**Background**
Small butchers, farm shops and caterers blend minced meat with salt, spices and water for sausage. By hand this is cold, slow and uneven. They need a manual meat mixer: a bench machine with a lidded tub, turned by one person, where no motor is wanted.

**Goals**
- Mix batches of up to 15 kg, with at least 17 litres of room within reach of the mixing element.
- Stiff sausage mass resists with about 25 N m at the mixing element. The steady hand force must stay under 60 N.
- A jam with 150 N on the handle must not bend anything for good.
- The mixing element passes within 10 mm of the tub's bottom and ends.
- One person empties the batch into a tray 50 mm high beside the machine, without lifting the machine.
- During mixing the tub's rim moves no more than 3 mm.
- Liquid can be poured in with the lid on. Openings in the lid keep fingertips safe to ISO 13857.
- The mixing element comes out by hand, without tools. No fastener lies in the meat, and a brush reaches every surface there.

**Constraints**
- With the handle off, it fits a shelf space of 500 x 350 x 470 mm high. Mass under 18 kg.
- At least 40 mm between the handle's grip and the bench, for the knuckles.
- It stands firm on benches up to 5 mm out of level.
- Cold, wet rooms with salt, fat and daily washing. The tub is washed in place; the machine is never immersed.
- 2,000 a year, at a middle price.
- The maker is a stainless sheet-metal and welding shop with lathes. It has no press that could draw a tub, and money for moulds or dies only for a few small parts.

The designer's answer:

**What the hand can give**

Mixing needs 25 N m. A handle straight on the paddle shaft would need 25 / 60 = 0.42 m of radius, and the shaft lies only 208 mm over the bench. So the drive needs a reduction, and the handle's axis should sit higher than the paddle's.

One pair of spur gears does both. With 18 and 46 teeth of module 1.5, the ratio is 2.56 and the crank sits 48 mm above the paddle, at 256 mm. A 195 mm crank then needs 25 / 2.56 / 0.195 = 50 N before losses. Its grip passes 46 mm over the bench; 215 mm of radius would leave only 26 mm.

The jam is the strength case: 150 N x 0.195 m x 2.56 = 75 N m at the paddle, possibly all on one blade.

**Emptying 15 kg**

A lift-out tub means carrying the meat plus about 6 kg of steel over the stand. A tub that tips in its stand avoids that. If it tipped about its rim, the gears would have to part each time. I tip it about the paddle's own axis, through hollow trunnions that also carry the paddle's bearings, so the gears stay in mesh.

The tub swings 90 degrees to the right until its side lies on a tie rod of the stand. Its rim is then 61 mm over the bench, above the tray.

**Tub and paddle**

With no drawing press, the tub is a rolled U of 1.52 mm 304 sheet with two flat end walls, welded through and dressed. It is 261 mm wide and 372 mm long inside. Up to the top of the blades' sweep it holds (π x 130.5² / 2 + 261 x 126) x 372 = 22.2 litres.

Two paddle shafts would need twice the seals and bearings. One shaft with four blades a quarter turn apart does the job, each blade set 30 degrees from the axis so that it pushes the meat along the tub. Two fixed fins between the blade paths keep the mass from turning as one lump. They stand on the left wall, away from the side the meat leaves by.

The blades are 8 mm 304 plate. At a stall the push on a blade's face is 75 / 0.112 / cos 30° = 770 N. At the stem's root, 99 mm below and 56 mm wide, that gives about 128 MPa against a yield of 215. A 6.35 mm plate would reach about 200, and by my estimate 250 locally at the weld.

**Getting the paddle out**

A shaft drawn out through the end wall would need blades pinned to it, with fasteners in the meat. Instead the blades are welded on and the whole paddle lifts out. In front, a 14 mm square on the output shaft enters its socket by 12 mm. Behind, a stub shaft slides through the rear bearing into a round socket.

An acetal knob on the rear trunnion's M42 thread holds the stub shaft. Unscrewing it, outside the tub, draws the stub out; the paddle then slides back off its square. For that I leave 13.5 mm free at the rear wall, which costs some sweep there.

Each trunnion has a springless lip seal flush with the tub's wall, where a brush reaches it, and a bearing fitted from outside. Output and stub shafts are 420 steel, hardened and ground, because the lips run on them in salt and fat.

**Holding the tub still**

A plain bolt in a notch needs play to slide. With 0.8 mm in the notch and 0.5 mm in the rails, at 76 mm from the pivot, the rim's outer edge, 238 mm from it, could move 4 mm. That misses the limit.

So the front lock is a 15 degree wedge. It slides over the toe of a lug on the tub, draws the lug's horn down onto a fixed guide and leaves no play. It stays put if friction on its two faces exceeds about 0.13; since fat may spoil that, a star knob clamps it.

Wedge and stop are on the plate that carries the gearbox. The paddle's reaction closes within that plate, and does not pass through the tie rods, which have one M6 screw at each end and would turn on it. A bolt at the rear, where some play does no harm, holds the tub upright or tipped.

**Stand and gearbox**

Two plates of 3.04 mm 304, with soles bent out for the feet, are joined by two 12.7 mm rods. The front plate's sides are bent into cheeks that carry the gearbox cover. Seats for the bearings are welded into plate and cover, and a doubler ties the cover's two seats together against the tooth forces. The cover's floor stops 0.6 mm short of the plate, as a drain.

The feet screw in M10 nuts and level by 8 mm.

**How it is made at 2,000 a year**

- *Sheet and plate:* laser-cut, bent with an inside radius of one thickness, and brushed or tumbled. Holes stay clear of bends. The lock pieces, blades and fins are flat outlines.
- *Weldments:* mostly TIG welded in jigs, then passivated. Trunnions, pivot rings and gearbox seats are bored after welding, so that heat doesn't spoil their fits.
- *Round parts:* CNC turned. The two gearbox shafts get milled squares and keyways.
- *Gears:* 16MnCr5, hobbed, case-hardened, ground in the bore.
- *Tooled parts:* the crank is die-cast aluminium with an H section and draft both ways. Grip and star knobs are moulded phenolic, the feet rubber. These few small parts, and the die-cut label, are the only ones that get dies or moulds.

Bought parts are five sealed stainless ball bearings, two lip seals, circlips, keys, screws, nuts and washers, and two screw clamps that lie in the box.

**Order of assembly**

1. Weld tub, paddle, plates and cover. Press seals and bearings into the trunnions.
2. Fit pivot bushes, locks, knobs and feet to the plates.
3. Screw the rods to the rear plate, slide in the tub, add the front plate and fit the trunnions' outer circlips.
4. Push in the output shaft with its gear, then the input shaft with its pinion. Grease them and screw on the cover over a bead of silicone.
5. Lower the paddle, slide it onto the square and screw on the release knob with the stub shaft.
6. Add label, crank and lid.

**Check against the brief**

- *Batch and volume:* the batch fits, but the 17 litres within reach stay open. The tub holds 22.2 litres up to the top of the blades' sweep, and π × 126² × 351 = 17.5 litres lie between the blades' ends, the gaps at the fins included. That is 17.1 without the 0.4 that shaft, blades and fins fill. But no blade enters the two gaps at the fins, 2 × π × 126² × 24 = 2.4 litres, and without them only about 14.7 are left. The sweep's radius must grow by about 10 mm, unless the buyer counts the gaps as within reach. With tub and paddle 45 mm shorter, only π × 126² × 306 = 15.3 litres would lie there.
- *Hand force under 60 N:* met by calculation, 50 N, which leaves 10 N for gear and seal losses.
- *Jam at 150 N:* missed by estimate, and to be tested. The blades should hold: at the stem's weld I estimate 250 x (6.35 / 8)² = 158 MPa locally. But the tub's 1.52 mm wall may yield where a jam pushes on a fin. It needs backing plates there, still to be sized.
- *Within 10 mm of bottom and ends:* missed at the rear wall and beside the fins. The blades pass the bottom at about 4 mm and the front wall at 7.5 to 9.1, but the rear wall at 13.5 or more, the room in which the paddle slides off. At each fin a ring of the bottom about 24 mm wide stays unswept. The end stems are 2 mm wider on the outside than the middle ones, which would pass the front wall at 10.7 mm close to the shaft. To close the other gaps would cost the slide-off or the fins. Can the buyer accept them?
- *Emptying:* met, 61 mm under the tipped rim for a 50 mm tray. The tub's side then lies level, so sticky meat has to be pulled out by hand.
- *Rim moves under 3 mm:* to be tested. I expect under 0.5 degrees, or 2.1 mm at the rim's outer edge, with the front lock shut. It must be shut for mixing.
- *Lid:* met. The slots are 8 mm wide and the blades stay about 61 mm below; the standard asks 20 mm. For wider slots it asks 80, so the drawing must allow them no plus tolerance.
- *Cleaning:* met. The paddle comes out without tools, and no fastener lies in the meat. A brush then reaches tub, blades and seals, and a bottle brush the 18 mm deep sockets in the paddle's shaft. The lid knob's screw has its head under the lid, but stays above the batch.
- *Shelf space:* met, 495 x 300 x 420 mm with the clamps off, if the catch adds no more than the 5 mm left.
- *Mass under 18 kg:* about 16.8 kg estimated. That leaves 1.2 kg for backing plates, catch and clamps; to be weighed.
- *Salt, wet and washing:* not shown. Gears and keys are plain steel under grease, behind a cover with an open drain, and the 420 shafts resist salt less than 304. A trial with salt and daily washing must settle steels and grease before release.
- *Knuckle room:* met, 46 mm against 40.
- *Uneven bench:* met, 8 mm of levelling against 5.
- *Volume and tooling:* met, with no drawn parts and dies or moulds only for small ones.
- *Middle price:* not costed; parts and labour have to be priced first.

Two weak spots remain. The lid has no interlock, and the blades pass the fins at 7 to 14 mm, less than a finger needs, so hands must stay out while the crank turns. A catch must block the crank whenever the lid is off; its form has to be worked out. And a sideways push of about 80 N at the crank's top tips the full machine (310 N x 0.117 m / 0.451 m) if it stands loose. So two stainless screw clamps that open 100 mm come in the box. They hold the front plate's sole to the bench's edge, 80 mm either side of its middle, and must be on for mixing. Against 150 N x 0.451 m = 68 N m, one clamp has to hold 68 / (0.117 + 0.08) = 345 N, the machine's weight not counted.

To the buyer: the model that follows has neither the catch, the backing plates nor the screw clamps yet. It can't be released until an open tub stops the crank, a jam bends nothing and the salt trial is passed, nor before you accept the gaps that stay at the rear wall and the fins, and the room they take from the 17 litres.

design.py (build123d, millimetres) builds the pieces and their assembly, and ends with product, the parts list, where each made piece names the folder of its shop programs. Its other words: bodies: what moves as one, the first standing still; joins: how the copies of a body hold; joints: a tree, each at 0 in the pose drawn; after: joints that move first; holds_by: the pair that keeps a setting, or hand, or load; loose: taken away before the rest moves; lifted: off the floor for this move; flexible: thin and springy; stops: copies that meet at the end of a range; couples: gears, screws, belts and cables; order: each copy with the way it comes from, and how far; show: about six seconds of the product at work; comes_out: pulls right out; carries: the load of its use; yearly: how many are made in a year; spec: the ratings, loads, sizes and flows of such a product. Part 1 of 2:

FILE: design.py
"""Manual meat mixer, 22 L: a tilting stainless tub, a geared hand crank and a four-blade paddle."""

from math import acos, cos, degrees, pi, radians, sin, tan

from build123d import *


# Stock thicknesses; every square fold has an inside radius of one thickness
LID_T, TUB_T, COVER_T, PLATE_T = 1.52, 1.52, 1.52, 3.04
FIN_T, BLADE_T, LOCK_T = 3.42, 8, 6.35

# Fits and fasteners
PRESS, TIGHT = 0.03, 0.01  # interference of gears and of bearing rings
SLIP, PLAY = 0.02, 0.2  # clearances
BREAK, BLEND, DRAFT = 0.5, 1, 2  # chamfer, moulded radius, degrees
M5, M6, M10, M42 = 5, 6, 10, 42
CLEAR = {M5: 5.5, M6: 6.6, M10: 11}
PITCH = {M5: 0.8, M6: 1, M10: 1.5, M42: 1.5}
HEXAGON = {M6: (10, 4), M10: (16, 6.4)}  # across flats, height of a bolt's head
PAN_HEAD = {M5: (9.5, 3.7), M6: (12, 4.6)}  # diameter, height
WASHER_D, WASHER_T = {M5: 9.2, M6: 11.8}, {M5: 1.2, M6: 1.6}
NUT_H, WING_SCREW_L = 8.4, 25
WELD_NUT, WELD_NUT_PILOT_D, WELD_NUT_PILOT_H = (11, 5), 8, 0.75  # DIN 929 M6: across flats and height

# Tub
AXIS_Z, RIM_Z, TUB_R, TUB_L, RIM_W = 208, 395.5, 132, 375, 15
TUB_RISE, TUB_IN_R = RIM_Z - AXIS_Z, TUB_R - TUB_T
FIN_Y, FIN_L, FIN_ROOT, FIN_CORNER, FIN_DROP = 94, 55, 160, 15, 30  # the drop in degrees under the axis
TILT = 90  # to the right, away from the fins and the front lock

# Lid
LID_W, LID_L, LID_H, LID_NOTCH, LID_CORNER = 300, 411, 9, 6, 5
SLOT_X, SLOT_L, SLOT_W = 75, 180, 8
LID_KNOB_D, LID_KNOB_H, LID_KNOB_BEAD, LID_KNOB_BEAD_Z = 30, 23, 2, 19
LID_KNOB_BASE_D, LID_KNOB_BASE_H, LID_KNOB_WAIST_D, LID_KNOB_WAIST_Z = 14, 1, 9, 8
LID_KNOB_HOLE = 13

# Pivots: sealed stainless bearings 61904, 6002 and 6000 and a springless lip seal, each as bore, outside and width
# A name in _AT is a distance out from the tub's end wall
TUB_BEARING, COVER_BEARING, PLATE_BEARING, SEAL = (20, 37, 9), (15, 32, 9), (10, 26, 8), (20, 30, 5)
SEAL_AT, TUB_BEARING_AT, COVER_BEARING_AT = -TUB_T, 6.5, 40.5
CLIP_AT = TUB_BEARING_AT + TUB_BEARING[2]
CLIP_T, CLIP_GROOVE_D, CLIP_GROOVE_W = 1.5, 39, 1.6  # DIN 472 for a 37 bore
PIVOT_CLIP_T, PIVOT_GROOVE_D, PIVOT_GROOVE_W = 1.75, 41.5, 1.85  # DIN 471 for a 44 shaft
TRUNNION_L, REAR_TRUNNION_L, TRUNNION_SPIGOT_D, TRUNNION_PLAY = 20, 33, 38, 0.18
BUSH_BORE, BUSH_D, BUSH_FLANGE_D, BUSH_FLANGE_T, BUSH_PRESS = 44, 48, 55, 2, 0.08
RING_D, RING_T, RING_SPIGOT_D = 56.5, 6.5, 53
COVER_SEAT_D, COVER_SEAT_L, COVER_SEAT_POCKET, SEAT_LEDGE, SEAT_RELIEF = 37, 11.5, 10.2, 2, 1
PLATE_SEAT_D, PLATE_SEAT_L, PLATE_SEAT_BASE, PLATE_SEAT_SPIGOT_D, HOOD_Y, PILOT_PLAY = 41, 32, 9.7, 30, 11, 0.08

# Stand
TUB_FLOAT = 0.5  # each way, between the bush's flange and the pivot circlip
PLATE_AT = TUB_FLOAT + BUSH_FLANGE_T + RING_T
PLATE_FACE_AT = PLATE_AT + PLATE_T
PIVOT_CLIP_AT = PLATE_FACE_AT + TUB_FLOAT
BASE_Z, BASE_W, SHOULDER_Z, SHOULDER_W, SHOULDER_R = 20, 263, 133, 240, 28
SOLE_L, SOLE_CORNER = 31, 4  # the flange that takes the feet
REAR_TOP_R = 50
FOOT_X, FOOT_OUT, FOOT_BOLT_L = 117, 18, 20
FOOT_D, FOOT_SOLE_D, FOOT_NECK_D, FOOT_RIM_Z, FOOT_NECK_Z, FOOT_LIP = 44, 40.5, 23, 8, 14, 1
ROD_D, ROD_HOLE = 12.7, 14
ROD_X, ROD_Z, ROD_L = 95.5, AXIS_Z - TUB_R - ROD_D / 2, TUB_L + 2 * PLATE_AT  # the tipped tub lies on a rod

# Gearbox: a pilot sets the cover; its sides pass with play over two cheeks bent from the front plate, and are screwed to them
COVER_W, COVER_H, COVER_DEPTH, COVER_Z = 151, 170, 44, 216
COVER_FACE_AT = PLATE_AT + COVER_DEPTH
COVER_SCREW_PITCH, COVER_SCREW_OUT = 137, 15
COVER_HOLE_D, COVER_SCREW_HOLE, COVER_PLAY, COVER_DRAIN, DOUBLER_W = 16.5, 7, 0.3, 0.6, 64
COLUMN_W, COLUMN_TOP = COVER_W - 2 * (COVER_T + COVER_PLAY), COVER_Z + COVER_H / 2 - COVER_T - COVER_PLAY
COVER_FLOOR = COVER_DEPTH - PLATE_T - COVER_DRAIN  # ends just short of the front plate
CHEEK_L, CHEEK_Z, RELIEF_W, RELIEF_H = 25, 137, 10, 7
LABEL_W, LABEL_H, LABEL_T, LABEL_CORNER, LABEL_Z = 86, 54, 0.2, 2, 203
MODULE, PINION_TEETH, GEAR_TEETH, PRESSURE_ANGLE, BACKLASH = 1.5, 18, 46, 20, 0.15
SHIFT = 0.25  # modules, out on the pinion and in on the gear, for a full rim over the pinion's keyway
CENTRES = MODULE * (PINION_TEETH + GEAR_TEETH) / 2
INPUT_Z = AXIS_Z + CENTRES
PINION_BORE, PINION_W, PINION_AT = 12, 16, 22.5
GEAR_BORE, GEAR_W, GEAR_AT = 17, 15, 23
PINION_KEY, GEAR_KEY = (4, 2.5, 1.8), (5, 3, 2.3)  # DIN 6885: width, depth in the shaft, depth in the hub
KEY_L, PINION_KEY_AT, GEAR_KEY_AT = 14, 30, 31
INPUT_COLLAR_D, OUTPUT_COLLAR_D = 18.5, 24
PLATE_BEARING_AT = PLATE_FACE_AT + PLATE_SEAT_BASE - PLATE_BEARING[2]

# Crank and grip
HUB_D, HUB_L, HUB_AT = 27, 28, COVER_FACE_AT + 2
SQUARE, SQUARE_L, SQUARE_SOCKET_L, SQUARE_PLAY, SQUARE_HOLE = 12, 16, 17, 0.1, 18  # the hub seats on the square's shoulder
CORE_W, CORE_L = 11.6, 23
CRANK_R, KNEE_R, CRANK_SET = 195, 48, 22
ARM_W, ARM_TIP_W, ARM_DEPTH, ARM_Z, RIB_T = 19.5, 17, 12, 21, 3.5
WEB_T = 6.5
BOSS_D, BOSS_L = 20, 15
NUT_AT = HUB_AT + ARM_Z + CRANK_SET + BOSS_L / 2
GRIP_L, GRIP_ROOT_D, GRIP_NECK_D, GRIP_BULB_D, GRIP_BULB_L = 120, 19, 23, 29, 12
GRIP_RECESS_D, GRIP_RECESS_L = 19, 5
GRIP_FLOAT, GRIP_PLAY = 0.4, 0.3
GRIP_AT = NUT_AT + NUT_H + GRIP_FLOAT
SPINDLE_HEAD_D, SPINDLE_HEAD_H, SPINDLE_SOCKET = 16, 4, 5
SPINDLE_NECK_D, SPINDLE_NECK_L, SPINDLE_TAIL, SPINDLE_THREAD, SPINDLE_SOCKET_L = 12, 8, 23, 25, 5
SPINDLE_HEAD_Z = GRIP_L - GRIP_RECESS_L + GRIP_FLOAT

# Paddle
PADDLE_D, PADDLE_END_AT, PADDLE_SLIDE, PADDLE_FLOAT = 25.4, -4, 13, 0.5  # it slides back off its square and lifts out
PADDLE_L = TUB_L + PADDLE_END_AT - PADDLE_SLIDE - 2
SOCKET_D, SOCKET_L, SOCKET_LEAD = 14.5, 18, 1
DRIVE, DRIVE_L, DRIVE_SOCKET_L, DRIVE_LEAD = 14, 12, 13, 3.5  # the square that turns the paddle
SWEEP_R, TWIST, STEM_ROOT, STEM_NECK, HEAD_DEPTH, BLADE_CORNER = 126, 30, 60, 28, 28, 6
EDGE_R = SWEEP_R / sin(radians(TWIST)) ** 2  # the twisted edge follows the tub's bottom
SADDLE_R, SADDLE_GAP = 80, 0.8
BLADES_Y = -3  # the blades stand forward of the middle, so that they still pass the fins when slid back
MIDDLE_BLADE_Y, MIDDLE_BLADE_W = 40.5, 91
END_BLADE_Y, END_BLADE_IN, END_BLADE_OUT, END_BLADE_NECK = 144, 41, 34, 22
END_BLADE_ROOT = 32  # the stem's outside at the shaft, wider than the middle blades' to wipe the front wall

# Rear support: a knob outside the tub screws the stub shaft into the paddle's socket
RELEASE_D, RELEASE_DEPTH, RELEASE_FLOOR, RELEASE_RELIEF = 54, 10.5, 8, 2.5
STUB_AT = PADDLE_L - TUB_L - PADDLE_END_AT + PADDLE_FLOAT
STUB_PIN_L, STUB_POINT, STUB_LEAD = 17, (9, 5.5), (3, 0.8)  # cones that find the socket and open the seal's lip: length and depth
STUB_TAIL_D, STUB_TAIL_L = 10, 12
STUB_GROOVE_D, STUB_GROOVE_W, STUB_CLIP_D, STUB_CLIP_T = 8, 1.1, 16, 1  # DIN 6799 size 8
STUB_CLIP_AT = REAR_TRUNNION_L + RELEASE_FLOOR + PADDLE_FLOAT

# Tilt locks: a wedge and a stop on the gearbox's plate hold the upright tub both ways; a bolt behind holds it upright or tipped
LOCK_X, LOCK_Z, LOCK_TRAVEL = -78, 94, 18
STAR_D, STAR_ROOT_D, STAR_FLUTE_R, STAR_TIP_R, STAR_T, STAR_H, STAR_LOBES = 32, 24, 11, 3.5, 8, 23, 5
STAR_HUB_D, STAR_STUD_L, STAR_STUD_Z = 15, 25, 15.8
SLIDER_W, SLIDER_TAIL, SLIDER_NOSE, SLIDER_LEAD, LOCK_CORNER = 17.5, 26, 17, (9, 4), 1
GUIDE_W, GUIDE_L, GUIDE_X, GUIDE_CORNER, GUIDE_PLAY = 7, 40, -22, 5, 0.5
GUIDE_Y = (SLIDER_W + GUIDE_PLAY) / 2
WEDGE_TIP, WEDGE_ANGLE, WEDGE_BACK, WEDGE_L, WEDGE_TAKE_UP = (28, 4), 15, 32, 16, 3
LUG_R, LUG_L, LUG_CORNER, HORN_L, HORN_W, HORN_NECK = 127.5, 35, 3, 85, 16, 25
QUADRANT_R, QUADRANT_W, QUADRANT_END, NOTCH_L, NOTCH_PLAY = 80, 24, 22, 17, 0.8
REAR_LOCK_Z = AXIS_Z - QUADRANT_R + NOTCH_L - 1 - SLIDER_NOSE


def flange(t, width, height, corner=0, leg_width=None, mitred=False):
    """A square bend along X and its leg, whose outside rises at y = 0 from a sheet that ends at y = -2 t. A mitred bend widens to its leg."""
    with BuildPart() as part:
        with BuildSketch(Plane.YZ):
            with Locations((-2 * t, 2 * t)):
                Circle(2 * t)
                Circle(t, mode=Mode.SUBTRACT)
                Rectangle(2 * t, 2 * t, align=(Align.MIN, Align.MAX), mode=Mode.INTERSECT)
        extrude(amount=(leg_width if mitred else width) / 2, both=True)
        if mitred:
            for plane, length in ((Plane.XZ.offset(2 * t), width), (-Plane.XY.offset(2 * t), leg_width)):
                with BuildSketch(plane):
                    Rectangle(length, 3 * t)
            loft(mode=Mode.INTERSECT)
        with BuildSketch(Plane.XZ) as leg:
            with Locations((0, 2 * t)):
                Rectangle(leg_width or width, height - 2 * t, align=(Align.CENTER, Align.MIN))
            if corner:
                fillet(leg.vertices().group_by(Axis.Y)[-1], corner)
        extrude(amount=t)
    return part.part


def turned(start, *steps, bore=0, edge=BREAK, point=None):
    """A stepped round along Z from start, each step a diameter and where it ends, with both ends chamfered or the first one pointed."""
    with BuildPart() as part:
        with BuildSketch(Plane.XZ) as half:
            for diameter, end in steps:
                with Locations((bore / 2, start)):
                    Rectangle((diameter - bore) / 2, end - start, align=Align.MIN)
                start = end
            ends = half.vertices().group_by(Axis.Y)
            chamfer([corner for corner in (ends[-1] if point else ends[0] + ends[-1]) if corner.X > edge], edge)
        revolve(axis=Axis.Z)
        if point:
            tip = part.faces().sort_by(Axis.Z)[0]
            chamfer(tip.edge(), point[1], point[0], reference=tip)
    return part.part


def counterbore(diameter, depth, lead=BREAK):
    """The room of a bore that goes down from z = 0, with a lead-in."""
    with BuildPart() as part:
        with BuildSketch(Plane.XZ):
            r = diameter / 2
            Polygon((0, 0), (0, -depth), (r, -depth), (r, -lead), (r + lead, 0), align=None)
        revolve(axis=Axis.Z)
    return part.part


# Tub


def tub_outline(radius, rise):
    with BuildSketch() as outline:
        Circle(radius)
        Rectangle(2 * radius, rise, align=(Align.CENTER, Align.MIN))
    return outline.sketch


def make_tub_wrap():
    with BuildPart() as part:
        with BuildSketch(Plane.XZ):
            add(tub_outline(TUB_R, TUB_RISE - 2 * TUB_T))
            add(tub_outline(TUB_IN_R, TUB_RISE), mode=Mode.SUBTRACT)
        extrude(amount=TUB_L / 2, both=True)
        with Locations(*[Plane((side * TUB_IN_R, 0, TUB_RISE), (0, side, 0), (side, 0, 0)) for side in (-1, 1)]):
            add(flange(TUB_T, TUB_L, RIM_W + TUB_T, LID_CORNER, TUB_L + 2 * RIM_W))
    return part.part


def make_end_wall():
    with BuildPart() as part:
        with BuildSketch():
            add(tub_outline(TUB_IN_R, TUB_RISE - 2 * TUB_T))
            Circle((TRUNNION_SPIGOT_D + PLAY) / 2, mode=Mode.SUBTRACT)
        extrude(amount=TUB_T)
        with Locations((0, TUB_RISE)):
            add(flange(TUB_T, 2 * TUB_IN_R, RIM_W + TUB_T, leg_width=2 * (TUB_R + TUB_T) - PLAY))
    return part.part


def trunnion(*nose):
    """The seal goes in from the tub and lies flush with its wall; the bearing goes in from outside."""
    with BuildPart() as part:
        add(turned(-TUB_T, (TRUNNION_SPIGOT_D, 0), (BUSH_BORE - TRUNNION_PLAY, TRUNNION_L), *nose))
        end = part.part.bounding_box().max.Z
        Hole(SEAL[1] / 2 - SEAT_LEDGE)
        with Locations((0, 0, end)):
            add(counterbore(TUB_BEARING[1] - TIGHT, end - TUB_BEARING_AT), mode=Mode.SUBTRACT)
        with Locations((0, 0, TUB_BEARING_AT)):
            Hole(TUB_BEARING[1] / 2 - SEAT_LEDGE, SEAT_RELIEF)
        with Locations(Plane.YX.offset(-SEAL_AT)):
            add(counterbore(SEAL[1], SEAL[2]), mode=Mode.SUBTRACT)
        with BuildSketch(Plane.XY.offset(CLIP_AT)):
            Circle(CLIP_GROOVE_D / 2)
        extrude(amount=CLIP_GROOVE_W, mode=Mode.SUBTRACT)
        with BuildSketch(Plane.XY.offset(PIVOT_CLIP_AT)):
            Circle(BUSH_BORE / 2)
            Circle(PIVOT_GROOVE_D / 2, mode=Mode.SUBTRACT)
        extrude(amount=PIVOT_GROOVE_W, mode=Mode.SUBTRACT)
    return part.part


def make_trunnion():
    return trunnion()


def make_rear_trunnion():
    return trunnion((M42, REAR_TRUNNION_L))


def make_fin():
    """Its long root stands on the stiff, rolled part of the wall, and lumps ride off its sloping edges either way."""
    with BuildPart() as part:
        with BuildSketch() as outline:
            Polygon((-TUB_IN_R, -FIN_ROOT / 2), (FIN_L - TUB_IN_R, 0), (-TUB_IN_R, FIN_ROOT / 2), rotation=FIN_DROP, align=None)
            fillet(outline.vertices().sort_by_distance((0, 0))[0], FIN_CORNER)
            Circle(TUB_IN_R, mode=Mode.INTERSECT)
        extrude(amount=FIN_T / 2, both=True)
    return part.part


def make_lid():
    flat_w, flat_l, notched_w, notched_l = LID_W - 4 * LID_T, LID_L - 4 * LID_T, LID_W - 2 * LID_NOTCH, LID_L - 2 * LID_NOTCH
    with BuildPart() as part:
        with BuildSketch():
            Rectangle(flat_w, notched_l)
            Rectangle(notched_w, flat_l)
            with GridLocations(2 * SLOT_X, 0, 2, 1):
                SlotOverall(SLOT_L, SLOT_W, rotation=90, mode=Mode.SUBTRACT)
            Circle(CLEAR[M5] / 2, mode=Mode.SUBTRACT)
        extrude(amount=LID_T)
        with PolarLocations(LID_L / 2, 2, 90):
            add(flange(LID_T, notched_w, LID_H, LID_CORNER), rotation=(0, 0, -90))
        with PolarLocations(LID_W / 2, 2):
            add(flange(LID_T, notched_l, LID_H, LID_CORNER), rotation=(0, 0, -90))
    return part.part


def make_lid_knob():
    base, waist = (LID_KNOB_BASE_D / 2, LID_KNOB_BASE_H), (LID_KNOB_WAIST_D / 2, LID_KNOB_WAIST_Z)
    under, over = [(LID_KNOB_D / 2 - LID_KNOB_BEAD, LID_KNOB_BEAD_Z + side * LID_KNOB_BEAD) for side in (-1, 1)]
    with BuildPart() as part:
        with BuildSketch(Plane.XZ):
            with BuildLine():
                Polyline((0, LID_KNOB_H), (0, 0), (base[0], 0), base)
                TangentArc(waist, base, tangent=(0, -1))
                TangentArc(waist, under, tangent=(0, 1))
                ThreePointArc(under, (LID_KNOB_D / 2, LID_KNOB_BEAD_Z), over)
                TangentArc((0, LID_KNOB_H), over, tangent=(1, 0))
            make_face()
        revolve(axis=Axis.Z)
        Hole(M5 / 2, LID_KNOB_HOLE)
    return part.part


# Paddle


def make_paddle_shaft():
    """The square socket in front takes the output shaft, the round one behind the stub shaft."""
    with BuildPart() as part:
        add(turned(-PADDLE_L, (PADDLE_D, 0)))
        with Locations(Plane.XY, Plane.YX.offset(PADDLE_L)):
            add(counterbore(SOCKET_D, SOCKET_L, SOCKET_LEAD), mode=Mode.SUBTRACT)
        with BuildSketch():
            Rectangle(DRIVE, DRIVE)
        extrude(amount=-DRIVE_SOCKET_L, mode=Mode.SUBTRACT)
    return part.part


def blade(left, right, neck, root=STEM_ROOT / 2):
    """A stem that tapers up Y from its saddle on the shaft to x = neck, under a curved head that reaches from left to right."""
    top = SWEEP_R - HEAD_DEPTH / 2
    with BuildPart() as part:
        with BuildSketch() as outline:
            with Locations((0, SWEEP_R - EDGE_R)):
                Circle(EDGE_R)
                Circle(EDGE_R - HEAD_DEPTH, mode=Mode.SUBTRACT)
            Polygon((-STEM_ROOT / 2, 0), (root, 0), (neck + STEM_NECK / 2, top), (neck - STEM_NECK / 2, top), align=None)
            with Locations((left, 0)):
                Rectangle(right - left, EDGE_R, align=Align.MIN, mode=Mode.INTERSECT)
            fillet(outline.vertices().filter_by(lambda corner: corner.Y > PADDLE_D / 2), BLADE_CORNER)
            with Locations((0, PADDLE_D / 2 + SADDLE_GAP - SADDLE_R)):
                Circle(SADDLE_R, mode=Mode.SUBTRACT)
        extrude(amount=BLADE_T / 2, both=True)
    return part.part


def make_middle_blade():
    return blade(-MIDDLE_BLADE_W / 2, MIDDLE_BLADE_W / 2, 0)


def make_end_blade():
    """An L, whose stem wipes the end wall."""
    return blade(-END_BLADE_IN, END_BLADE_OUT, END_BLADE_NECK, END_BLADE_ROOT)


def make_stub_shaft():
    """Slides through the rear bearing and seal; its point lifts the paddle into line, and its tail turns in the release knob."""
    with BuildPart() as part:
        add(turned(STUB_AT - STUB_PIN_L, (SOCKET_D - PLAY, STUB_AT), (TUB_BEARING[0] - SLIP, REAR_TRUNNION_L),
                   (STUB_TAIL_D - PLAY, REAR_TRUNNION_L + STUB_TAIL_L), point=STUB_POINT))
        shoulder = part.faces().filter_by(Plane.XY).sort_by(Axis.Z)[1]
        chamfer(shoulder.outer_wire().edge(), STUB_LEAD[1], STUB_LEAD[0], reference=shoulder)
        with BuildSketch(Plane.XY.offset(STUB_CLIP_AT)):
            Circle(STUB_TAIL_D)
            Circle(STUB_GROOVE_D / 2, mode=Mode.SUBTRACT)
        extrude(amount=STUB_GROOVE_W, mode=Mode.SUBTRACT)
    return part.part


def make_release_knob():
    """A knurled cap. Its floor seats on the rear trunnion, takes the stub shaft's thrust and is the plain bearing of its tail."""
    with BuildPart() as part:
        add(turned(-RELEASE_DEPTH, (RELEASE_D, RELEASE_FLOOR), edge=2 * BREAK))
        Hole(STUB_TAIL_D / 2)
        with Locations(Plane.YX.offset(RELEASE_DEPTH)):
            add(counterbore(M42, RELEASE_DEPTH), mode=Mode.SUBTRACT)
        with BuildSketch():
            Circle(M42 / 2 + PLAY)
        extrude(amount=-RELEASE_RELIEF, mode=Mode.SUBTRACT)
    return part.part

# Gearbox


def make_output_shaft():
    tip = PADDLE_END_AT - DRIVE_L
    with BuildPart() as part:
        add(turned(tip, (TUB_BEARING[0], CLIP_AT), (OUTPUT_COLLAR_D, GEAR_AT), (GEAR_BORE + PRESS, COVER_BEARING_AT),
                   (COVER_BEARING[0] + TIGHT, COVER_BEARING_AT + COVER_BEARING[2]), point=(DRIVE_LEAD, DRIVE_LEAD)))
        with BuildSketch(Plane.XY.offset(tip)):
            Circle(OUTPUT_COLLAR_D / 2)
            Rectangle(DRIVE - PLAY, DRIVE - PLAY, mode=Mode.SUBTRACT)
        extrude(amount=DRIVE_L, mode=Mode.SUBTRACT)
        with Locations((GEAR_BORE / 2 - GEAR_KEY[1], 0, GEAR_KEY_AT)):
            add(make_key(GEAR_KEY), mode=Mode.SUBTRACT)
    return part.part

def make_input_shaft():
    end = HUB_AT + SQUARE_L
    with BuildPart() as part:
        add(turned(PLATE_BEARING_AT, (PLATE_BEARING[0], PLATE_BEARING_AT + PLATE_BEARING[2]), (PINION_BORE + PRESS, PINION_AT + PINION_W),
                   (INPUT_COLLAR_D, COVER_BEARING_AT), (COVER_BEARING[0] + TIGHT, end)))
        with BuildSketch(Plane.XY.offset(end)):
            Circle(INPUT_COLLAR_D / 2)
            Rectangle(SQUARE - SQUARE_PLAY, SQUARE - SQUARE_PLAY, mode=Mode.SUBTRACT)
        extrude(amount=-SQUARE_L, mode=Mode.SUBTRACT)
        with Locations((0, 0, end)):
            Hole(M5 / 2, SQUARE_HOLE)
        with Locations((PINION_BORE / 2 - PINION_KEY[1], 0, PINION_KEY_AT)):
            add(make_key(PINION_KEY), mode=Mode.SUBTRACT)
    return part.part


def spur_gear(teeth, shift, width, bore, key):
    """Involute teeth, with the keyway under the tooth on +X."""
    pitch_r = MODULE * teeth / 2
    base_r, root_r, tip_r = pitch_r * cos(radians(PRESSURE_ANGLE)), pitch_r + (shift - 1.25) * MODULE, pitch_r + (shift + 1) * MODULE
    gap_w = MODULE * (pi / 2 - 2 * shift * tan(radians(PRESSURE_ANGLE))) + BACKLASH

    def involute(r):
        angle = acos(min(base_r / r, 1))
        return tan(angle) - angle

    def flank(r, side):
        half_gap = gap_w / (2 * pitch_r) + involute(r) - involute(pitch_r)
        return Vector(r, 0).rotate(Axis.Z, side * degrees(half_gap))

    radii = [max(base_r, root_r + MODULE / 2), pitch_r - MODULE / 3, pitch_r, pitch_r + MODULE / 2, tip_r + BREAK]
    with BuildSketch() as gap:
        with BuildLine():
            for side in (-1, 1):
                Spline([flank(r, side) for r in radii])
            Polyline(flank(radii[0], -1), flank(root_r, -1), flank(root_r, 1), flank(radii[0], 1))
            Line(flank(radii[-1], -1), flank(radii[-1], 1))
        make_face()
        fillet(gap.vertices().group_by(Axis.X)[0], 0.3 * MODULE)
    with BuildPart() as part:
        add(turned(0, (2 * tip_r, width), bore=bore))
        with BuildSketch():
            with PolarLocations(0, teeth, 180 / teeth):
                add(gap.sketch)
            RectangleRounded(bore / 2 + key[2], key[0], BREAK, align=(Align.MIN, Align.CENTER))
        extrude(amount=width, mode=Mode.SUBTRACT)
    return part.part


def make_pinion():
    return spur_gear(PINION_TEETH, SHIFT, PINION_W, PINION_BORE, PINION_KEY)


def make_gear():
    return spur_gear(GEAR_TEETH, -SHIFT, GEAR_W, GEAR_BORE, GEAR_KEY)


def make_cover_seat():
    with BuildPart() as part:
        add(turned(0, (COVER_SEAT_D - PILOT_PLAY, COVER_SEAT_L)))
        Hole(COVER_BEARING[1] / 2 - SEAT_LEDGE)
        with Locations((0, 0, COVER_SEAT_L)):
            add(counterbore(COVER_BEARING[1] + SLIP, COVER_SEAT_POCKET), mode=Mode.SUBTRACT)
    return part.part


def make_cover_doubler():
    """Ties both seats together, so that the tooth forces don't bend the cover."""
    with BuildPart() as part:
        with BuildSketch():
            SlotCenterToCenter(CENTRES, DOUBLER_W, rotation=90)
            with GridLocations(0, CENTRES, 1, 2):
                Circle((COVER_SEAT_D + PLAY) / 2, mode=Mode.SUBTRACT)
        extrude(amount=PLATE_T)
    return part.part


def make_plate_seat():
    """A cup with a spigot in the front plate. Its hood, open toward the gear, reaches over the pinion and centres the cover's seat."""
    with BuildPart() as part:
        add(turned(-PLATE_T, (PLATE_SEAT_SPIGOT_D, 0), (PLATE_SEAT_D, PLATE_SEAT_L)))
        with Locations((0, 0, PLATE_SEAT_L)):
            add(counterbore(COVER_SEAT_D, PLATE_SEAT_L - PLATE_SEAT_BASE), mode=Mode.SUBTRACT)
        with Locations((0, 0, PLATE_SEAT_BASE)):
            add(counterbore(PLATE_BEARING[1] - TIGHT, PLATE_BEARING[2]), mode=Mode.SUBTRACT)
            Hole(PLATE_BEARING[1] / 2 - SEAT_LEDGE, PLATE_BEARING[2] + SEAT_RELIEF)
        with Locations((0, -HOOD_Y, PLATE_SEAT_BASE)):
            Box(PLATE_SEAT_D, PLATE_SEAT_D, PLATE_SEAT_L, align=(Align.CENTER, Align.MAX, Align.MIN), mode=Mode.SUBTRACT)
    return part.part


def make_gearbox_cover():
    """A folded box. Its mitred corners close to a hairline, and are TIG welded shut and dressed."""
    # The weld metal is left out
    flat_w, flat_h = COVER_W - 4 * COVER_T, COVER_H - 4 * COVER_T
    with BuildPart() as part:
        with BuildSketch():
            Rectangle(flat_w, flat_h)
            with Locations((0, INPUT_Z - COVER_Z)):
                Circle(COVER_HOLE_D / 2, mode=Mode.SUBTRACT)
        extrude(amount=COVER_T)
        with PolarLocations(COVER_W / 2, 2):
            add(flange(COVER_T, flat_h, COVER_DEPTH, leg_width=COVER_H, mitred=True), rotation=(0, 0, -90))
        for turn, depth in ((90, COVER_DEPTH), (270, COVER_FLOOR)):
            with PolarLocations(COVER_H / 2, 1, turn):
                add(flange(COVER_T, flat_w, depth, leg_width=COVER_W - 2 * (COVER_T + PLAY), mitred=True), rotation=(0, 0, -90))
        with Locations(Plane.YZ), Locations((0, COVER_DEPTH - COVER_SCREW_OUT)), GridLocations(COVER_SCREW_PITCH, 0, 2, 1):
            Hole(COVER_SCREW_HOLE / 2)
    return part.part


def make_rating_label():
    with BuildPart() as part:
        with BuildSketch():
            RectangleRounded(LABEL_W, LABEL_H, LABEL_CORNER)
        extrude(amount=LABEL_T)
    return part.part


# Stand and locks


def stand_plate(upright, slot_start, slot_end):
    """The flared base with its sole and the lock's slot, under the given upright; Y is the height over the bench."""
    low = BASE_Z + 2 * PLATE_T
    with BuildPart() as part:
        with BuildSketch() as face:
            Polygon((-BASE_W / 2, low), (BASE_W / 2, low), (SHOULDER_W / 2, SHOULDER_Z), (-SHOULDER_W / 2, SHOULDER_Z), align=None)
            fillet(face.vertices().group_by(Axis.Y)[-1], SHOULDER_R)
            add(upright)
            with Locations((0, AXIS_Z)):
                Circle((RING_SPIGOT_D + PLAY) / 2, mode=Mode.SUBTRACT)
            with Locations((-ROD_X, ROD_Z), (ROD_X, ROD_Z)):
                Circle(CLEAR[M6] / 2, mode=Mode.SUBTRACT)
            SlotCenterPoint((Vector(slot_start) + slot_end) / 2, slot_end, CLEAR[M6], mode=Mode.SUBTRACT)
        extrude(amount=PLATE_T)
        with Locations((0, BASE_Z)):
            add(flange(PLATE_T, BASE_W, SOLE_L, SOLE_CORNER), rotation=(0, 0, 180))
        with Locations(Plane.XZ.offset(-BASE_Z)), Locations((-FOOT_X, FOOT_OUT), (FOOT_X, FOOT_OUT)):
            Hole(CLEAR[M10] / 2)
    return part.part


def make_front_plate():
    with BuildSketch() as column:
        with Locations((0, COLUMN_TOP)):
            Rectangle(COLUMN_W - 4 * PLATE_T, COLUMN_TOP - SHOULDER_Z, align=(Align.CENTER, Align.MAX))
        with Locations((0, INPUT_Z)):
            Circle((PLATE_SEAT_SPIGOT_D + PLAY) / 2, mode=Mode.SUBTRACT)
    with BuildPart() as part:
        add(stand_plate(column.sketch, (LOCK_X - LOCK_TRAVEL, LOCK_Z), (LOCK_X + WEDGE_TAKE_UP, LOCK_Z)))
        with BuildSketch():  # bend reliefs, which also take the cover's sides
            with Locations((0, CHEEK_Z - RELIEF_H / 2)), GridLocations(COVER_W + 2 * BREAK - RELIEF_W, 0, 2, 1):
                RectangleRounded(RELIEF_W, RELIEF_H, PLATE_T / 2)
        extrude(amount=PLATE_T, mode=Mode.SUBTRACT)
        with Locations((0, (CHEEK_Z + COLUMN_TOP) / 2)), PolarLocations(COLUMN_W / 2, 2):
            add(flange(PLATE_T, COLUMN_TOP - CHEEK_Z, CHEEK_L, SOLE_CORNER), rotation=(0, 0, -90))
        with Locations(Plane.YZ), Locations((COVER_Z, COVER_SCREW_OUT)), GridLocations(COVER_SCREW_PITCH, 0, 2, 1):
            Hole(WELD_NUT_PILOT_D / 2)
    return part.part


def make_rear_plate():
    with BuildSketch() as upright:
        with Locations((0, AXIS_Z)):
            add(tub_outline(REAR_TOP_R, AXIS_Z - SHOULDER_Z), rotation=180)
    return stand_plate(upright.sketch, (0, REAR_LOCK_Z - LOCK_TRAVEL), (0, REAR_LOCK_Z))


def make_pivot_ring():
    return turned(-RING_T, (RING_D, 0), (RING_SPIGOT_D, PLATE_T), bore=BUSH_D)


def make_pivot_bush():
    return turned(-BUSH_FLANGE_T, (BUSH_FLANGE_D, 0), (BUSH_D + BUSH_PRESS, RING_T + PLATE_T), bore=BUSH_BORE)


def make_tie_rod():
    with BuildPart() as part:
        add(turned(0, (ROD_D, ROD_L)))
        with Locations((0, 0, 0), (0, 0, ROD_L)):
            Hole(M6 / 2, ROD_HOLE)
    return part.part


def make_foot():
    """Moulded round the head of its bolt, which meets the sole when the foot is screwed home."""
    with BuildPart() as part:
        with BuildSketch(Plane.XZ) as half:
            lip = [(FOOT_D / 2 - FOOT_LIP * abs(k), FOOT_RIM_Z + 2 * FOOT_LIP * k) for k in (-1, 0, 1)]
            Polygon((0, 0), (FOOT_SOLE_D / 2, 0), *lip, (FOOT_NECK_D / 2, FOOT_NECK_Z), (FOOT_NECK_D / 2 - PLAY, BASE_Z), (0, BASE_Z), align=None)
            fillet(half.vertices().filter_by_position(Axis.X, FOOT_NECK_D / 2, FOOT_D / 2 - FOOT_LIP), BLEND)
        revolve(axis=Axis.Z)
        with BuildSketch(Plane.XY.offset(BASE_Z)):
            RegularPolygon(HEXAGON[M10][0] / 2, 6, major_radius=False)
        extrude(amount=-HEXAGON[M10][1], mode=Mode.SUBTRACT)
    return part.part


def make_lock_lug():
    """Drawn about the pivot. The wedge bears on its toe and draws its horn onto the upper guide, so that the mixing torque
    doesn't twist the stand. Its arc keeps the wedge out until the tub is nearly upright."""
    lock = Vector(LOCK_X, LOCK_Z - AXIS_Z)
    with BuildPart() as part:
        with BuildSketch() as outline:
            Circle(LUG_R)
            with Locations(lock + WEDGE_TIP):
                Rectangle(2 * LUG_L, LUG_R, WEDGE_ANGLE, align=(Align.CENTER, Align.MAX), mode=Mode.INTERSECT)
            with Locations(lock + (GUIDE_X + HORN_L, GUIDE_Y + GUIDE_W)):
                Rectangle(HORN_L, HORN_W, align=(Align.MAX, Align.MIN))
                Rectangle(HORN_NECK, HORN_W, align=Align.MAX)
            fillet(outline.vertices().sort_by_distance(lock)[1:], LUG_CORNER)
            fillet(outline.vertices().sort_by_distance(lock)[0], BREAK)
        extrude(amount=LOCK_T)
    return part.part


def make_lock_quadrant():
    """Drawn about the pivot, with a notch for the upright and the tipped tub."""
    with BuildPart() as part:
        with BuildSketch() as outline:
            Circle(QUADRANT_R)
            with Locations((QUADRANT_END, QUADRANT_END)):
                Rectangle(2 * QUADRANT_R, 2 * QUADRANT_R, align=Align.MAX, mode=Mode.INTERSECT)
            Circle(QUADRANT_R - QUADRANT_W, mode=Mode.SUBTRACT)
            with PolarLocations(QUADRANT_R, 2, -90, -TILT, endpoint=True):
                Rectangle(2 * NOTCH_L, SLIDER_W + NOTCH_PLAY, mode=Mode.SUBTRACT)
            fillet(outline.vertices(), LOCK_CORNER)
        extrude(amount=LOCK_T)
    return part.part


def make_lock_guide():
    """One of two rails beside a slider, which its knob keeps on the plate."""
    with BuildPart() as part:
        with BuildSketch() as outline:
            Rectangle(GUIDE_L, GUIDE_W, align=(Align.CENTER, Align.MIN))
            chamfer(outline.vertices().group_by(Axis.Y)[-1], GUIDE_CORNER)
            fillet(outline.vertices(), LOCK_CORNER)
        extrude(amount=LOCK_T)
    return part.part


def slider(*nose):
    """A bar along X with the given nose, tapped for the knob's stud."""
    with BuildPart() as part:
        with BuildSketch() as outline:
            Polygon((-SLIDER_TAIL, SLIDER_W / 2), (-SLIDER_TAIL, -SLIDER_W / 2), *nose, align=None)
            fillet(outline.vertices(), BREAK)
        extrude(amount=LOCK_T)
        Hole(M6 / 2)
    return part.part


def make_lock_wedge():
    """Its underside drives the lug the way that rights the tub, and is too flat to be driven back."""
    tip, half = Vector(WEDGE_TIP), SLIDER_W / 2
    heel = tip - Vector(WEDGE_L, 0).rotate(Axis.Z, WEDGE_ANGLE)
    return slider((half, -half), heel, tip, (tip.X - (half - tip.Y) / tan(radians(WEDGE_BACK)), half))


def make_lock_slider():
    """Its tapered nose runs toward the pivot, into a notch of the quadrant."""
    half, (lead_l, lead_w) = SLIDER_W / 2, SLIDER_LEAD
    edge = [(SLIDER_NOSE, half - lead_w), (SLIDER_NOSE - lead_l, half)]
    return slider(*[(x, -y) for x, y in reversed(edge)], *edge)


def make_star_knob():
    with BuildPart() as part:
        with BuildSketch(Plane.XY.offset(STAR_H - STAR_T)) as star:
            Circle(STAR_D / 2)
            with PolarLocations(STAR_ROOT_D / 2 + STAR_FLUTE_R, STAR_LOBES, 180):
                Circle(STAR_FLUTE_R, mode=Mode.SUBTRACT)
            fillet(star.vertices(), STAR_TIP_R)
        extrude(amount=STAR_T, taper=DRAFT)
        fillet(part.edges().group_by(Axis.Z)[-1], BLEND)
        with BuildSketch(Plane.XY.offset(STAR_H - STAR_T)):
            Circle(STAR_HUB_D / 2)
        extrude(amount=STAR_T - STAR_H, taper=DRAFT)
        with Locations((0, 0, STAR_STUD_Z)):
            add(make_bolt(M6, STAR_STUD_L), mode=Mode.SUBTRACT)
    return part.part


# Crank


def arm_section(width):
    """An H: a web between two ribs, drafted both ways from the middle."""
    lean, rib = tan(radians(2 * DRAFT)), width / 2 - RIB_T
    quarter = [(width / 2 - lean * ARM_DEPTH / 2, ARM_DEPTH / 2), (rib, ARM_DEPTH / 2), (rib - lean * (ARM_DEPTH - WEB_T), WEB_T / 2)]
    half = [(width / 2, 0), *quarter, *[(-x, y) for x, y in reversed(quarter)]]
    with BuildSketch() as section:
        Polygon(*half, *[(-x, -y) for x, y in half], align=None)
        fillet(section.vertices().filter_by(lambda corner: abs(corner.Y) > BLEND), BLEND)
    return section.sketch


def socket_core():
    """The socket as cast; its far end is the broach's chip room."""
    with BuildPart() as part:
        with BuildSketch():
            RectangleRounded(CORE_W, CORE_W, 2)
        extrude(amount=CORE_L, taper=DRAFT)
        fillet(part.edges().group_by(Axis.Z)[-1], BLEND)
    return part.part


def crank_casting():
    boss_z = ARM_Z + CRANK_SET
    stations = [(SQUARE / 2 + 1, ARM_Z, ARM_W), (HUB_D / 2 + BREAK, ARM_Z, ARM_W), (KNEE_R, boss_z, ARM_W), (CRANK_R, boss_z, ARM_TIP_W)]
    with BuildPart() as part:
        with BuildSketch(Plane.XY.offset(ARM_Z)) as hub:
            Circle(HUB_D / 2)
        extrude(amount=HUB_L - ARM_Z, taper=DRAFT)
        extrude(hub.sketch, amount=-ARM_Z, taper=DRAFT / 2)
        with BuildSketch(Plane.XY.offset(boss_z)):
            with Locations((0, -CRANK_R)):
                Circle(BOSS_D / 2)
        extrude(amount=BOSS_L / 2, both=True, taper=DRAFT)
        fillet(part.faces().filter_by(Plane.XY).edges(), BREAK)
        for radius, z, width in stations:
            with BuildSketch(Plane.XZ.offset(radius)):
                with Locations((0, z)):
                    add(arm_section(width))
        loft(ruled=True)
        add(socket_core(), mode=Mode.SUBTRACT)
    return part.part


def make_crank():
    with BuildPart() as part:
        add(crank_casting())
        with BuildSketch():
            Rectangle(SQUARE, SQUARE)
        extrude(amount=SQUARE_SOCKET_L, mode=Mode.SUBTRACT)
        Hole(CLEAR[M5] / 2)
        with Locations((0, -CRANK_R)):
            Hole(M10 / 2)
    return part.part


def make_grip():
    neck_z, floor_z, play = GRIP_L - GRIP_BULB_L, GRIP_L - GRIP_RECESS_L, GRIP_PLAY / 2
    with BuildPart() as part:
        with BuildSketch(Plane.XZ):
            with BuildLine():
                bulb = ThreePointArc((GRIP_NECK_D / 2, neck_z), (GRIP_BULB_D / 2, GRIP_L - GRIP_BULB_L / 2), (GRIP_NECK_D / 2, GRIP_L))
                Polyline(bulb @ 1, (GRIP_RECESS_D / 2 + PLAY, GRIP_L), (GRIP_RECESS_D / 2, floor_z), (SPINDLE_NECK_D / 2 + play, floor_z),
                         (M10 / 2 + play, 0), (GRIP_ROOT_D / 2, 0), bulb @ 0)
            make_face()
        revolve(axis=Axis.Z)
    return part.part


def make_grip_spindle():
    top = SPINDLE_HEAD_Z + SPINDLE_HEAD_H
    with BuildPart() as part:
        add(turned(-SPINDLE_TAIL, (M10, SPINDLE_HEAD_Z - SPINDLE_NECK_L), (SPINDLE_NECK_D, SPINDLE_HEAD_Z), (SPINDLE_HEAD_D, top), edge=2 * BREAK))
        with BuildSketch(Plane.XY.offset(top)):  # for a 5 mm hexagon key
            RegularPolygon(SPINDLE_SOCKET / 2, 6, major_radius=False)
        extrude(amount=-SPINDLE_SOCKET_L, mode=Mode.SUBTRACT)
        with Locations((0, 0, top)):
            Hole(SPINDLE_SOCKET / 2, SPINDLE_SOCKET_L + 1)
    return part.part


# Bought parts


def make_bolt(size, length):
    across, height = HEXAGON[size]
    with BuildPart() as part:
        add(turned(-length, (size, height / 2)))
        with BuildSketch():
            RegularPolygon(across / 2, 6, major_radius=False)
        extrude(amount=height)
    return part.part


def make_nut(size, across, height):
    with BuildPart() as part:
        with BuildSketch():
            hexagon = RegularPolygon(across / 2, 6, major_radius=False)
        extrude(amount=height)
        add(turned(0, (2 * hexagon.radius - PLAY, height)), mode=Mode.INTERSECT)
        Hole(size / 2)
    return part.part


def make_weld_nut():
    with BuildPart() as part:
        add(make_nut(M6, *WELD_NUT))
        with BuildSketch():
            Circle((WELD_NUT_PILOT_D - PLAY / 2) / 2)
        extrude(amount=-WELD_NUT_PILOT_H)
        Hole(M6 / 2)
    return part.part


def make_pan_screw(size, length):
    diameter, height = PAN_HEAD[size]
    with BuildPart() as part:
        with BuildSketch():
            Circle(diameter / 2)
        extrude(amount=height)
        fillet(part.edges().sort_by(Axis.Z)[-1], 0.55 * height)
        add(turned(-length, (size, height / 2)))
        for turn in (0, 90):
            with BuildSketch(Plane.XY.offset(height)):
                Rectangle(1.1 * size, size / 4, rotation=turn)
            extrude(amount=-size / 2, taper=8, mode=Mode.SUBTRACT)
    return part.part


def make_washer(size):
    """A split spring washer, pressed flat."""
    with BuildPart() as part:
        with BuildSketch():
            Circle(WASHER_D[size] / 2)
            Circle((size + PLAY) / 2, mode=Mode.SUBTRACT)
            Rectangle(size, BREAK, align=(Align.MIN, Align.CENTER), mode=Mode.SUBTRACT)
        extrude(amount=WASHER_T[size])
    return part.part


def make_wing_screw():
    with BuildPart() as part:
        with BuildSketch():
            Circle(5.5)
        extrude(amount=6, taper=10)
        add(turned(-WING_SCREW_L, (M5, 7)))
        with BuildSketch(Plane.XZ) as wings:
            Polygon((3.5, 1), (8, 2), (14, 10), (9, 14), (3.5, 6), align=None)
            fillet(wings.vertices().sort_by(Axis.Y)[-2:], 3)
            mirror(about=Plane.YZ)
        extrude(amount=1.2, both=True)
    return part.part

def make_key(key):
    with BuildPart() as part:
        with BuildSketch(Plane.YZ):
            SlotOverall(KEY_L, key[0], rotation=90)
        extrude(amount=key[0])
    return part.part


def make_bearing_rings(bore, outside, width):
    # Balls, cage and seals are drawn as part of the outer ring
    split, rings = bore + 0.32 * (outside - bore), []
    for small, large in ((bore, split), (split + BREAK, outside)):
        with BuildPart() as part:
            with BuildSketch():
                Circle(large / 2)
                Circle(small / 2, mode=Mode.SUBTRACT)
            extrude(amount=width)
        rings.append(part.part)
    return rings


def make_lip_seal():
    """The lip, toward z = 0, presses on the shaft; the face has only a shallow open vee, which a brush cleans."""
    # The stiffening ring inside the rubber is left out
    r, outer, width = SEAL[0] / 2, (SEAL[1] + PLAY) / 2, SEAL[2]
    with BuildPart() as part:
        with BuildSketch(Plane.XZ):
            Polygon((outer, 0), (outer, width), (r + 1, width), (r + 1, 3.5), (r - 0.3, 1), (r + 0.7, 0), (r + 2.2, 1), (r + 3.5, 0), align=None)
        revolve(axis=Axis.Z)
    return part.part

def make_stub_clip():
    with BuildPart() as part:
        with BuildSketch():
            Circle(STUB_CLIP_D / 2)
            Circle(STUB_GROOVE_D / 2, mode=Mode.SUBTRACT)
            Rectangle(0.8 * STUB_GROOVE_D, STUB_CLIP_D, align=(Align.CENTER, Align.MAX), mode=Mode.SUBTRACT)
        extrude(amount=STUB_CLIP_T)
    return part.part


def make_circlip(groove_d, t, back, eye, gap):
    """Back and eyes stand out from the groove's floor, or in if negative; the eyes lie the gap's angle apart."""
    r = groove_d / 2
    with BuildPart() as part:
        with BuildSketch():
            SlotArc(CenterArc((0, 0), r + back / 2, gap / 2 - 90, 360 - gap, mode=Mode.PRIVATE), abs(back))
            with PolarLocations(r + eye / 2, 2, -90 - gap / 2, gap, endpoint=True):
                Circle(abs(eye) / 2 - PLAY)
                Circle(1.25, mode=Mode.SUBTRACT)
        extrude(amount=t)
    return part.part


# Places: Z points out from the tub's front or rear wall


def front(out, x=0, z=AXIS_Z):
    return Location((x, -TUB_L / 2 - out, z), (90, 0, 0))


def rear(out, x=0, z=AXIS_Z):
    return Rot(Z=180) * front(out, x, z)


def on_paddle(y, turn, hand):
    return Location((0, BLADES_Y + y, AXIS_Z), (0, turn, 0)) * Rot(Z=hand * (90 - TWIST)) * Rot(X=90)


LOCKS = [front(PLATE_AT, LOCK_X, LOCK_Z), rear(PLATE_AT, 0, REAR_LOCK_Z) * Rot(Z=90)]  # both shut, along their X
FEET = [Location((x, side * (TUB_L / 2 + PLATE_AT + FOOT_OUT), 0), (0, 0, 90)) for side in (-1, 1) for x in (-FOOT_X, FOOT_X)]

if __name__ == "__main__":
    ends = (front, rear)
    rod_seats = [end(PLATE_FACE_AT, x, ROD_Z) for end in ends for x in (-ROD_X, ROD_X)]
    cover_seats = [front(PLATE_AT + COVER_SCREW_OUT, side * COVER_W / 2, COVER_Z + row * COVER_SCREW_PITCH / 2) * Rot(Y=side * 90)
                   for side in (-1, 1) for row in (-1, 1)]
    input_axis = front(0, z=INPUT_Z) * Rot(Z=90)
    wing_seat = front(HUB_AT + HUB_L, z=INPUT_Z) * Rot(Z=45)
    lid_seat = Location((0, 0, RIM_Z), (180, 0, 0))
    rails = [lock * Pos(GUIDE_X, 0, -LOCK_T) * Rot(Z=turn) * Pos(Y=GUIDE_Y) for lock in LOCKS for turn in (0, 180)]
    middle_blade, end_blade = make_middle_blade(), make_end_blade()
    screw, nut = make_pan_screw(M6, 12), make_nut(M10, HEXAGON[M10][0], NUT_H)
    tub_inner, tub_outer = make_bearing_rings(*TUB_BEARING)
    cover_inner, cover_outer = make_bearing_rings(*COVER_BEARING)
    plate_inner, plate_outer = make_bearing_rings(*PLATE_BEARING)
    assembly = Compound(children=[
        front(PLATE_AT, z=0) * make_front_plate(),  # Front plate-1
        rear(PLATE_AT, z=0) * make_rear_plate(),  # Rear plate-1
        *[end(PLATE_AT) * make_pivot_ring() for end in ends],  # Pivot ring
        *[end(PLATE_AT - RING_T) * make_pivot_bush() for end in ends],  # Pivot bush
        *[front(PLATE_AT - ROD_L, x, ROD_Z) * make_tie_rod() for x in (-ROD_X, ROD_X)],  # Tie rod
        *[end(PIVOT_CLIP_AT) * make_circlip(PIVOT_GROOVE_D, PIVOT_CLIP_T, 4.6, 6.6, 30) for end in ends],  # Pivot circlip
        *[place * make_washer(M6) for place in rod_seats + cover_seats],  # Lock washer
        *[place * Pos(Z=WASHER_T[M6]) * screw for place in rod_seats + cover_seats],  # Screw
        *[place * Pos(Z=-COVER_T - COVER_PLAY - PLATE_T) * Rot(X=180) * make_weld_nut() for place in cover_seats],  # Weld nut
        *[place * make_washer(M5) for place in (wing_seat, lid_seat)],  # Small lock washer
        wing_seat * Pos(Z=WASHER_T[M5]) * make_wing_screw(),  # Wing screw-1
        *[place * make_foot() for place in FEET],  # Foot
        *[place * Pos(Z=BASE_Z) * Rot(X=180) * make_bolt(M10, FOOT_BOLT_L) for place in FEET],  # Foot bolt, thread lock
        *[place * Pos(Z=BASE_Z + PLATE_T) * nut for place in FEET],  # Nut
        *[place * make_lock_guide() for place in rails],  # Lock guide
        LOCKS[0] * Pos(Z=-LOCK_T) * make_lock_wedge(),  # Lock wedge-1
        LOCKS[1] * Pos(Z=-LOCK_T) * make_lock_slider(),  # Lock slider-1
        *[place * Pos(Z=PLATE_T) * make_star_knob() for place in LOCKS],  # Star knob
        *[place * Pos(Z=PLATE_T + STAR_STUD_Z) * make_bolt(M6, STAR_STUD_L) for place in LOCKS],  # Knob stud
        Location((0, 0, AXIS_Z)) * make_tub_wrap(),  # Tub wrap-1
        *[end(-TUB_T) * make_end_wall() for end in ends],  # End wall
        front(0) * make_trunnion(),  # Trunnion-1
        rear(0) * make_rear_trunnion(),  # Rear trunnion-1
        *[Location((0, y, AXIS_Z), (90, 0, 0)) * make_fin() for y in (-FIN_Y, FIN_Y)],  # Fin
        front(0) * make_lock_lug(),  # Lock lug-1
        rear(0) * make_lock_quadrant(),  # Lock quadrant-1
        *[end(SEAL_AT) * make_lip_seal() for end in ends],  # Lip seal
        *[end(TUB_BEARING_AT) * tub_outer for end in ends],  # Tub bearing outer ring
        *[end(TUB_BEARING_AT) * tub_inner for end in ends],  # Tub bearing inner ring
        *[end(CLIP_AT) * make_circlip(CLIP_GROOVE_D, CLIP_T, -3.6, -5.5, 60) for end in ends],  # Circlip
        front(PADDLE_END_AT) * make_paddle_shaft(),  # Paddle shaft-1
        on_paddle(-END_BLADE_Y, 0, -1) * end_blade,  # End blade-1
        on_paddle(END_BLADE_Y, 180, 1) * end_blade,  # End blade-2
        on_paddle(-MIDDLE_BLADE_Y, 270, 1) * middle_blade,  # Middle blade-1
        on_paddle(MIDDLE_BLADE_Y, 90, -1) * middle_blade,  # Middle blade-2
        rear(0) * make_stub_shaft(),  # Stub shaft-1
        rear(REAR_TRUNNION_L) * make_release_knob(),  # Release knob-1
        rear(STUB_CLIP_AT) * make_stub_clip(),  # Stub clip-1
        front(0) * make_output_shaft(),  # Output shaft-1
        front(GEAR_KEY_AT, GEAR_BORE / 2 - GEAR_KEY[1]) * make_key(GEAR_KEY),  # Gear key-1
        front(GEAR_AT) * make_gear(),  # Gear-1
        input_axis * make_input_shaft(),  # Input shaft-1
        input_axis * Pos(PINION_BORE / 2 - PINION_KEY[1], 0, PINION_KEY_AT) * make_key(PINION_KEY),  # Pinion key-1
        input_axis * Pos(Z=PINION_AT) * make_pinion(),  # Pinion-1
        front(PLATE_FACE_AT, z=INPUT_Z) * make_plate_seat(),  # Plate seat-1
        front(PLATE_BEARING_AT, z=INPUT_Z) * plate_outer,  # Plate bearing outer ring-1
        front(PLATE_BEARING_AT, z=INPUT_Z) * plate_inner,  # Plate bearing inner ring-1
        *[front(COVER_BEARING_AT, z=z) * cover_outer for z in (AXIS_Z, INPUT_Z)],  # Cover bearing outer ring
        *[front(COVER_BEARING_AT, z=z) * cover_inner for z in (AXIS_Z, INPUT_Z)],  # Cover bearing inner ring
        *[front(COVER_FACE_AT - COVER_T, z=z) * Rot(Y=180) * make_cover_seat() for z in (AXIS_Z, INPUT_Z)],  # Cover seat
        front(COVER_FACE_AT - COVER_T - PLATE_T, z=AXIS_Z + CENTRES / 2) * make_cover_doubler(),  # Cover doubler-1
        front(COVER_FACE_AT, z=COVER_Z) * Rot(Y=180) * make_gearbox_cover(),  # Gearbox cover-1
        front(COVER_FACE_AT, z=LABEL_Z) * make_rating_label(),  # Rating label-1
        front(HUB_AT, z=INPUT_Z) * make_crank(),  # Crank-1
        front(NUT_AT, z=INPUT_Z - CRANK_R) * Rot(Z=90) * nut,  # Nut-5
        front(GRIP_AT, z=INPUT_Z - CRANK_R) * make_grip_spindle(),  # Grip spindle-1
        front(GRIP_AT, z=INPUT_Z - CRANK_R) * make_grip(),  # Grip-1
        Location((0, 0, RIM_Z + LID_T), (180, 0, 0)) * make_lid(),  # Lid-1
        Location((0, 0, RIM_Z + LID_T)) * make_lid_knob(),  # Lid knob-1
        lid_seat * Pos(Z=WASHER_T[M5]) * make_pan_screw(M5, 10),  # Lid screw-1
    ])

FRONT, REAR, LEFT, RIGHT, UP, DOWN = [0, -1, 0], [0, 1, 0], [-1, 0, 0], [1, 0, 0], [0, 0, 1], [0, 0, -1]
SIDES = [(1, "front", LOCKS[0], FRONT, REAR), (2, "rear", LOCKS[1], REAR, FRONT)]  # copy, name, lock, outward, inward
TRUNNIONS, SLIDERS, OPENS = {1: "Trunnion-1", 2: "Rear trunnion-1"}, {1: "Lock wedge-1", 2: "Lock slider-1"}, {1: LEFT, 2: DOWN}
PLATES = {1: "Front plate-1", 2: "Front plate-1", 3: "Rear plate-1", 4: "Rear plate-1"}  # by the number of a foot or guide
LOOSENED, UNLOCKED = {"front knob": 360, "rear knob": 360}, {"front lock": LOCK_TRAVEL, "rear lock": LOCK_TRAVEL}


def made(names, material="stainless steel 304", finish="stainless steel", **more):
    return {name: {"folder": name.lower().replace(" ", "_"), "material": material, "finish": finish, **more} for name in names}


def thread(size, start, end, male=True):
    return [{"male": male, "d": size, "pitch": PITCH[size], "from": start, "to": end}]


def copies(name, *numbers):
    return [f"{name}-{n}" for n in numbers or (1, 2)]


def put(way, travel, *names):
    return {"put": list(names), "from": way, "travel": travel}


def group(name, first, *steps):
    return {"group": name, "steps": [{"put": [first]}, *steps]}


def bearing(name, n):
    return f"{name} bearing inner ring-{n}", f"{name} bearing outer ring-{n}"
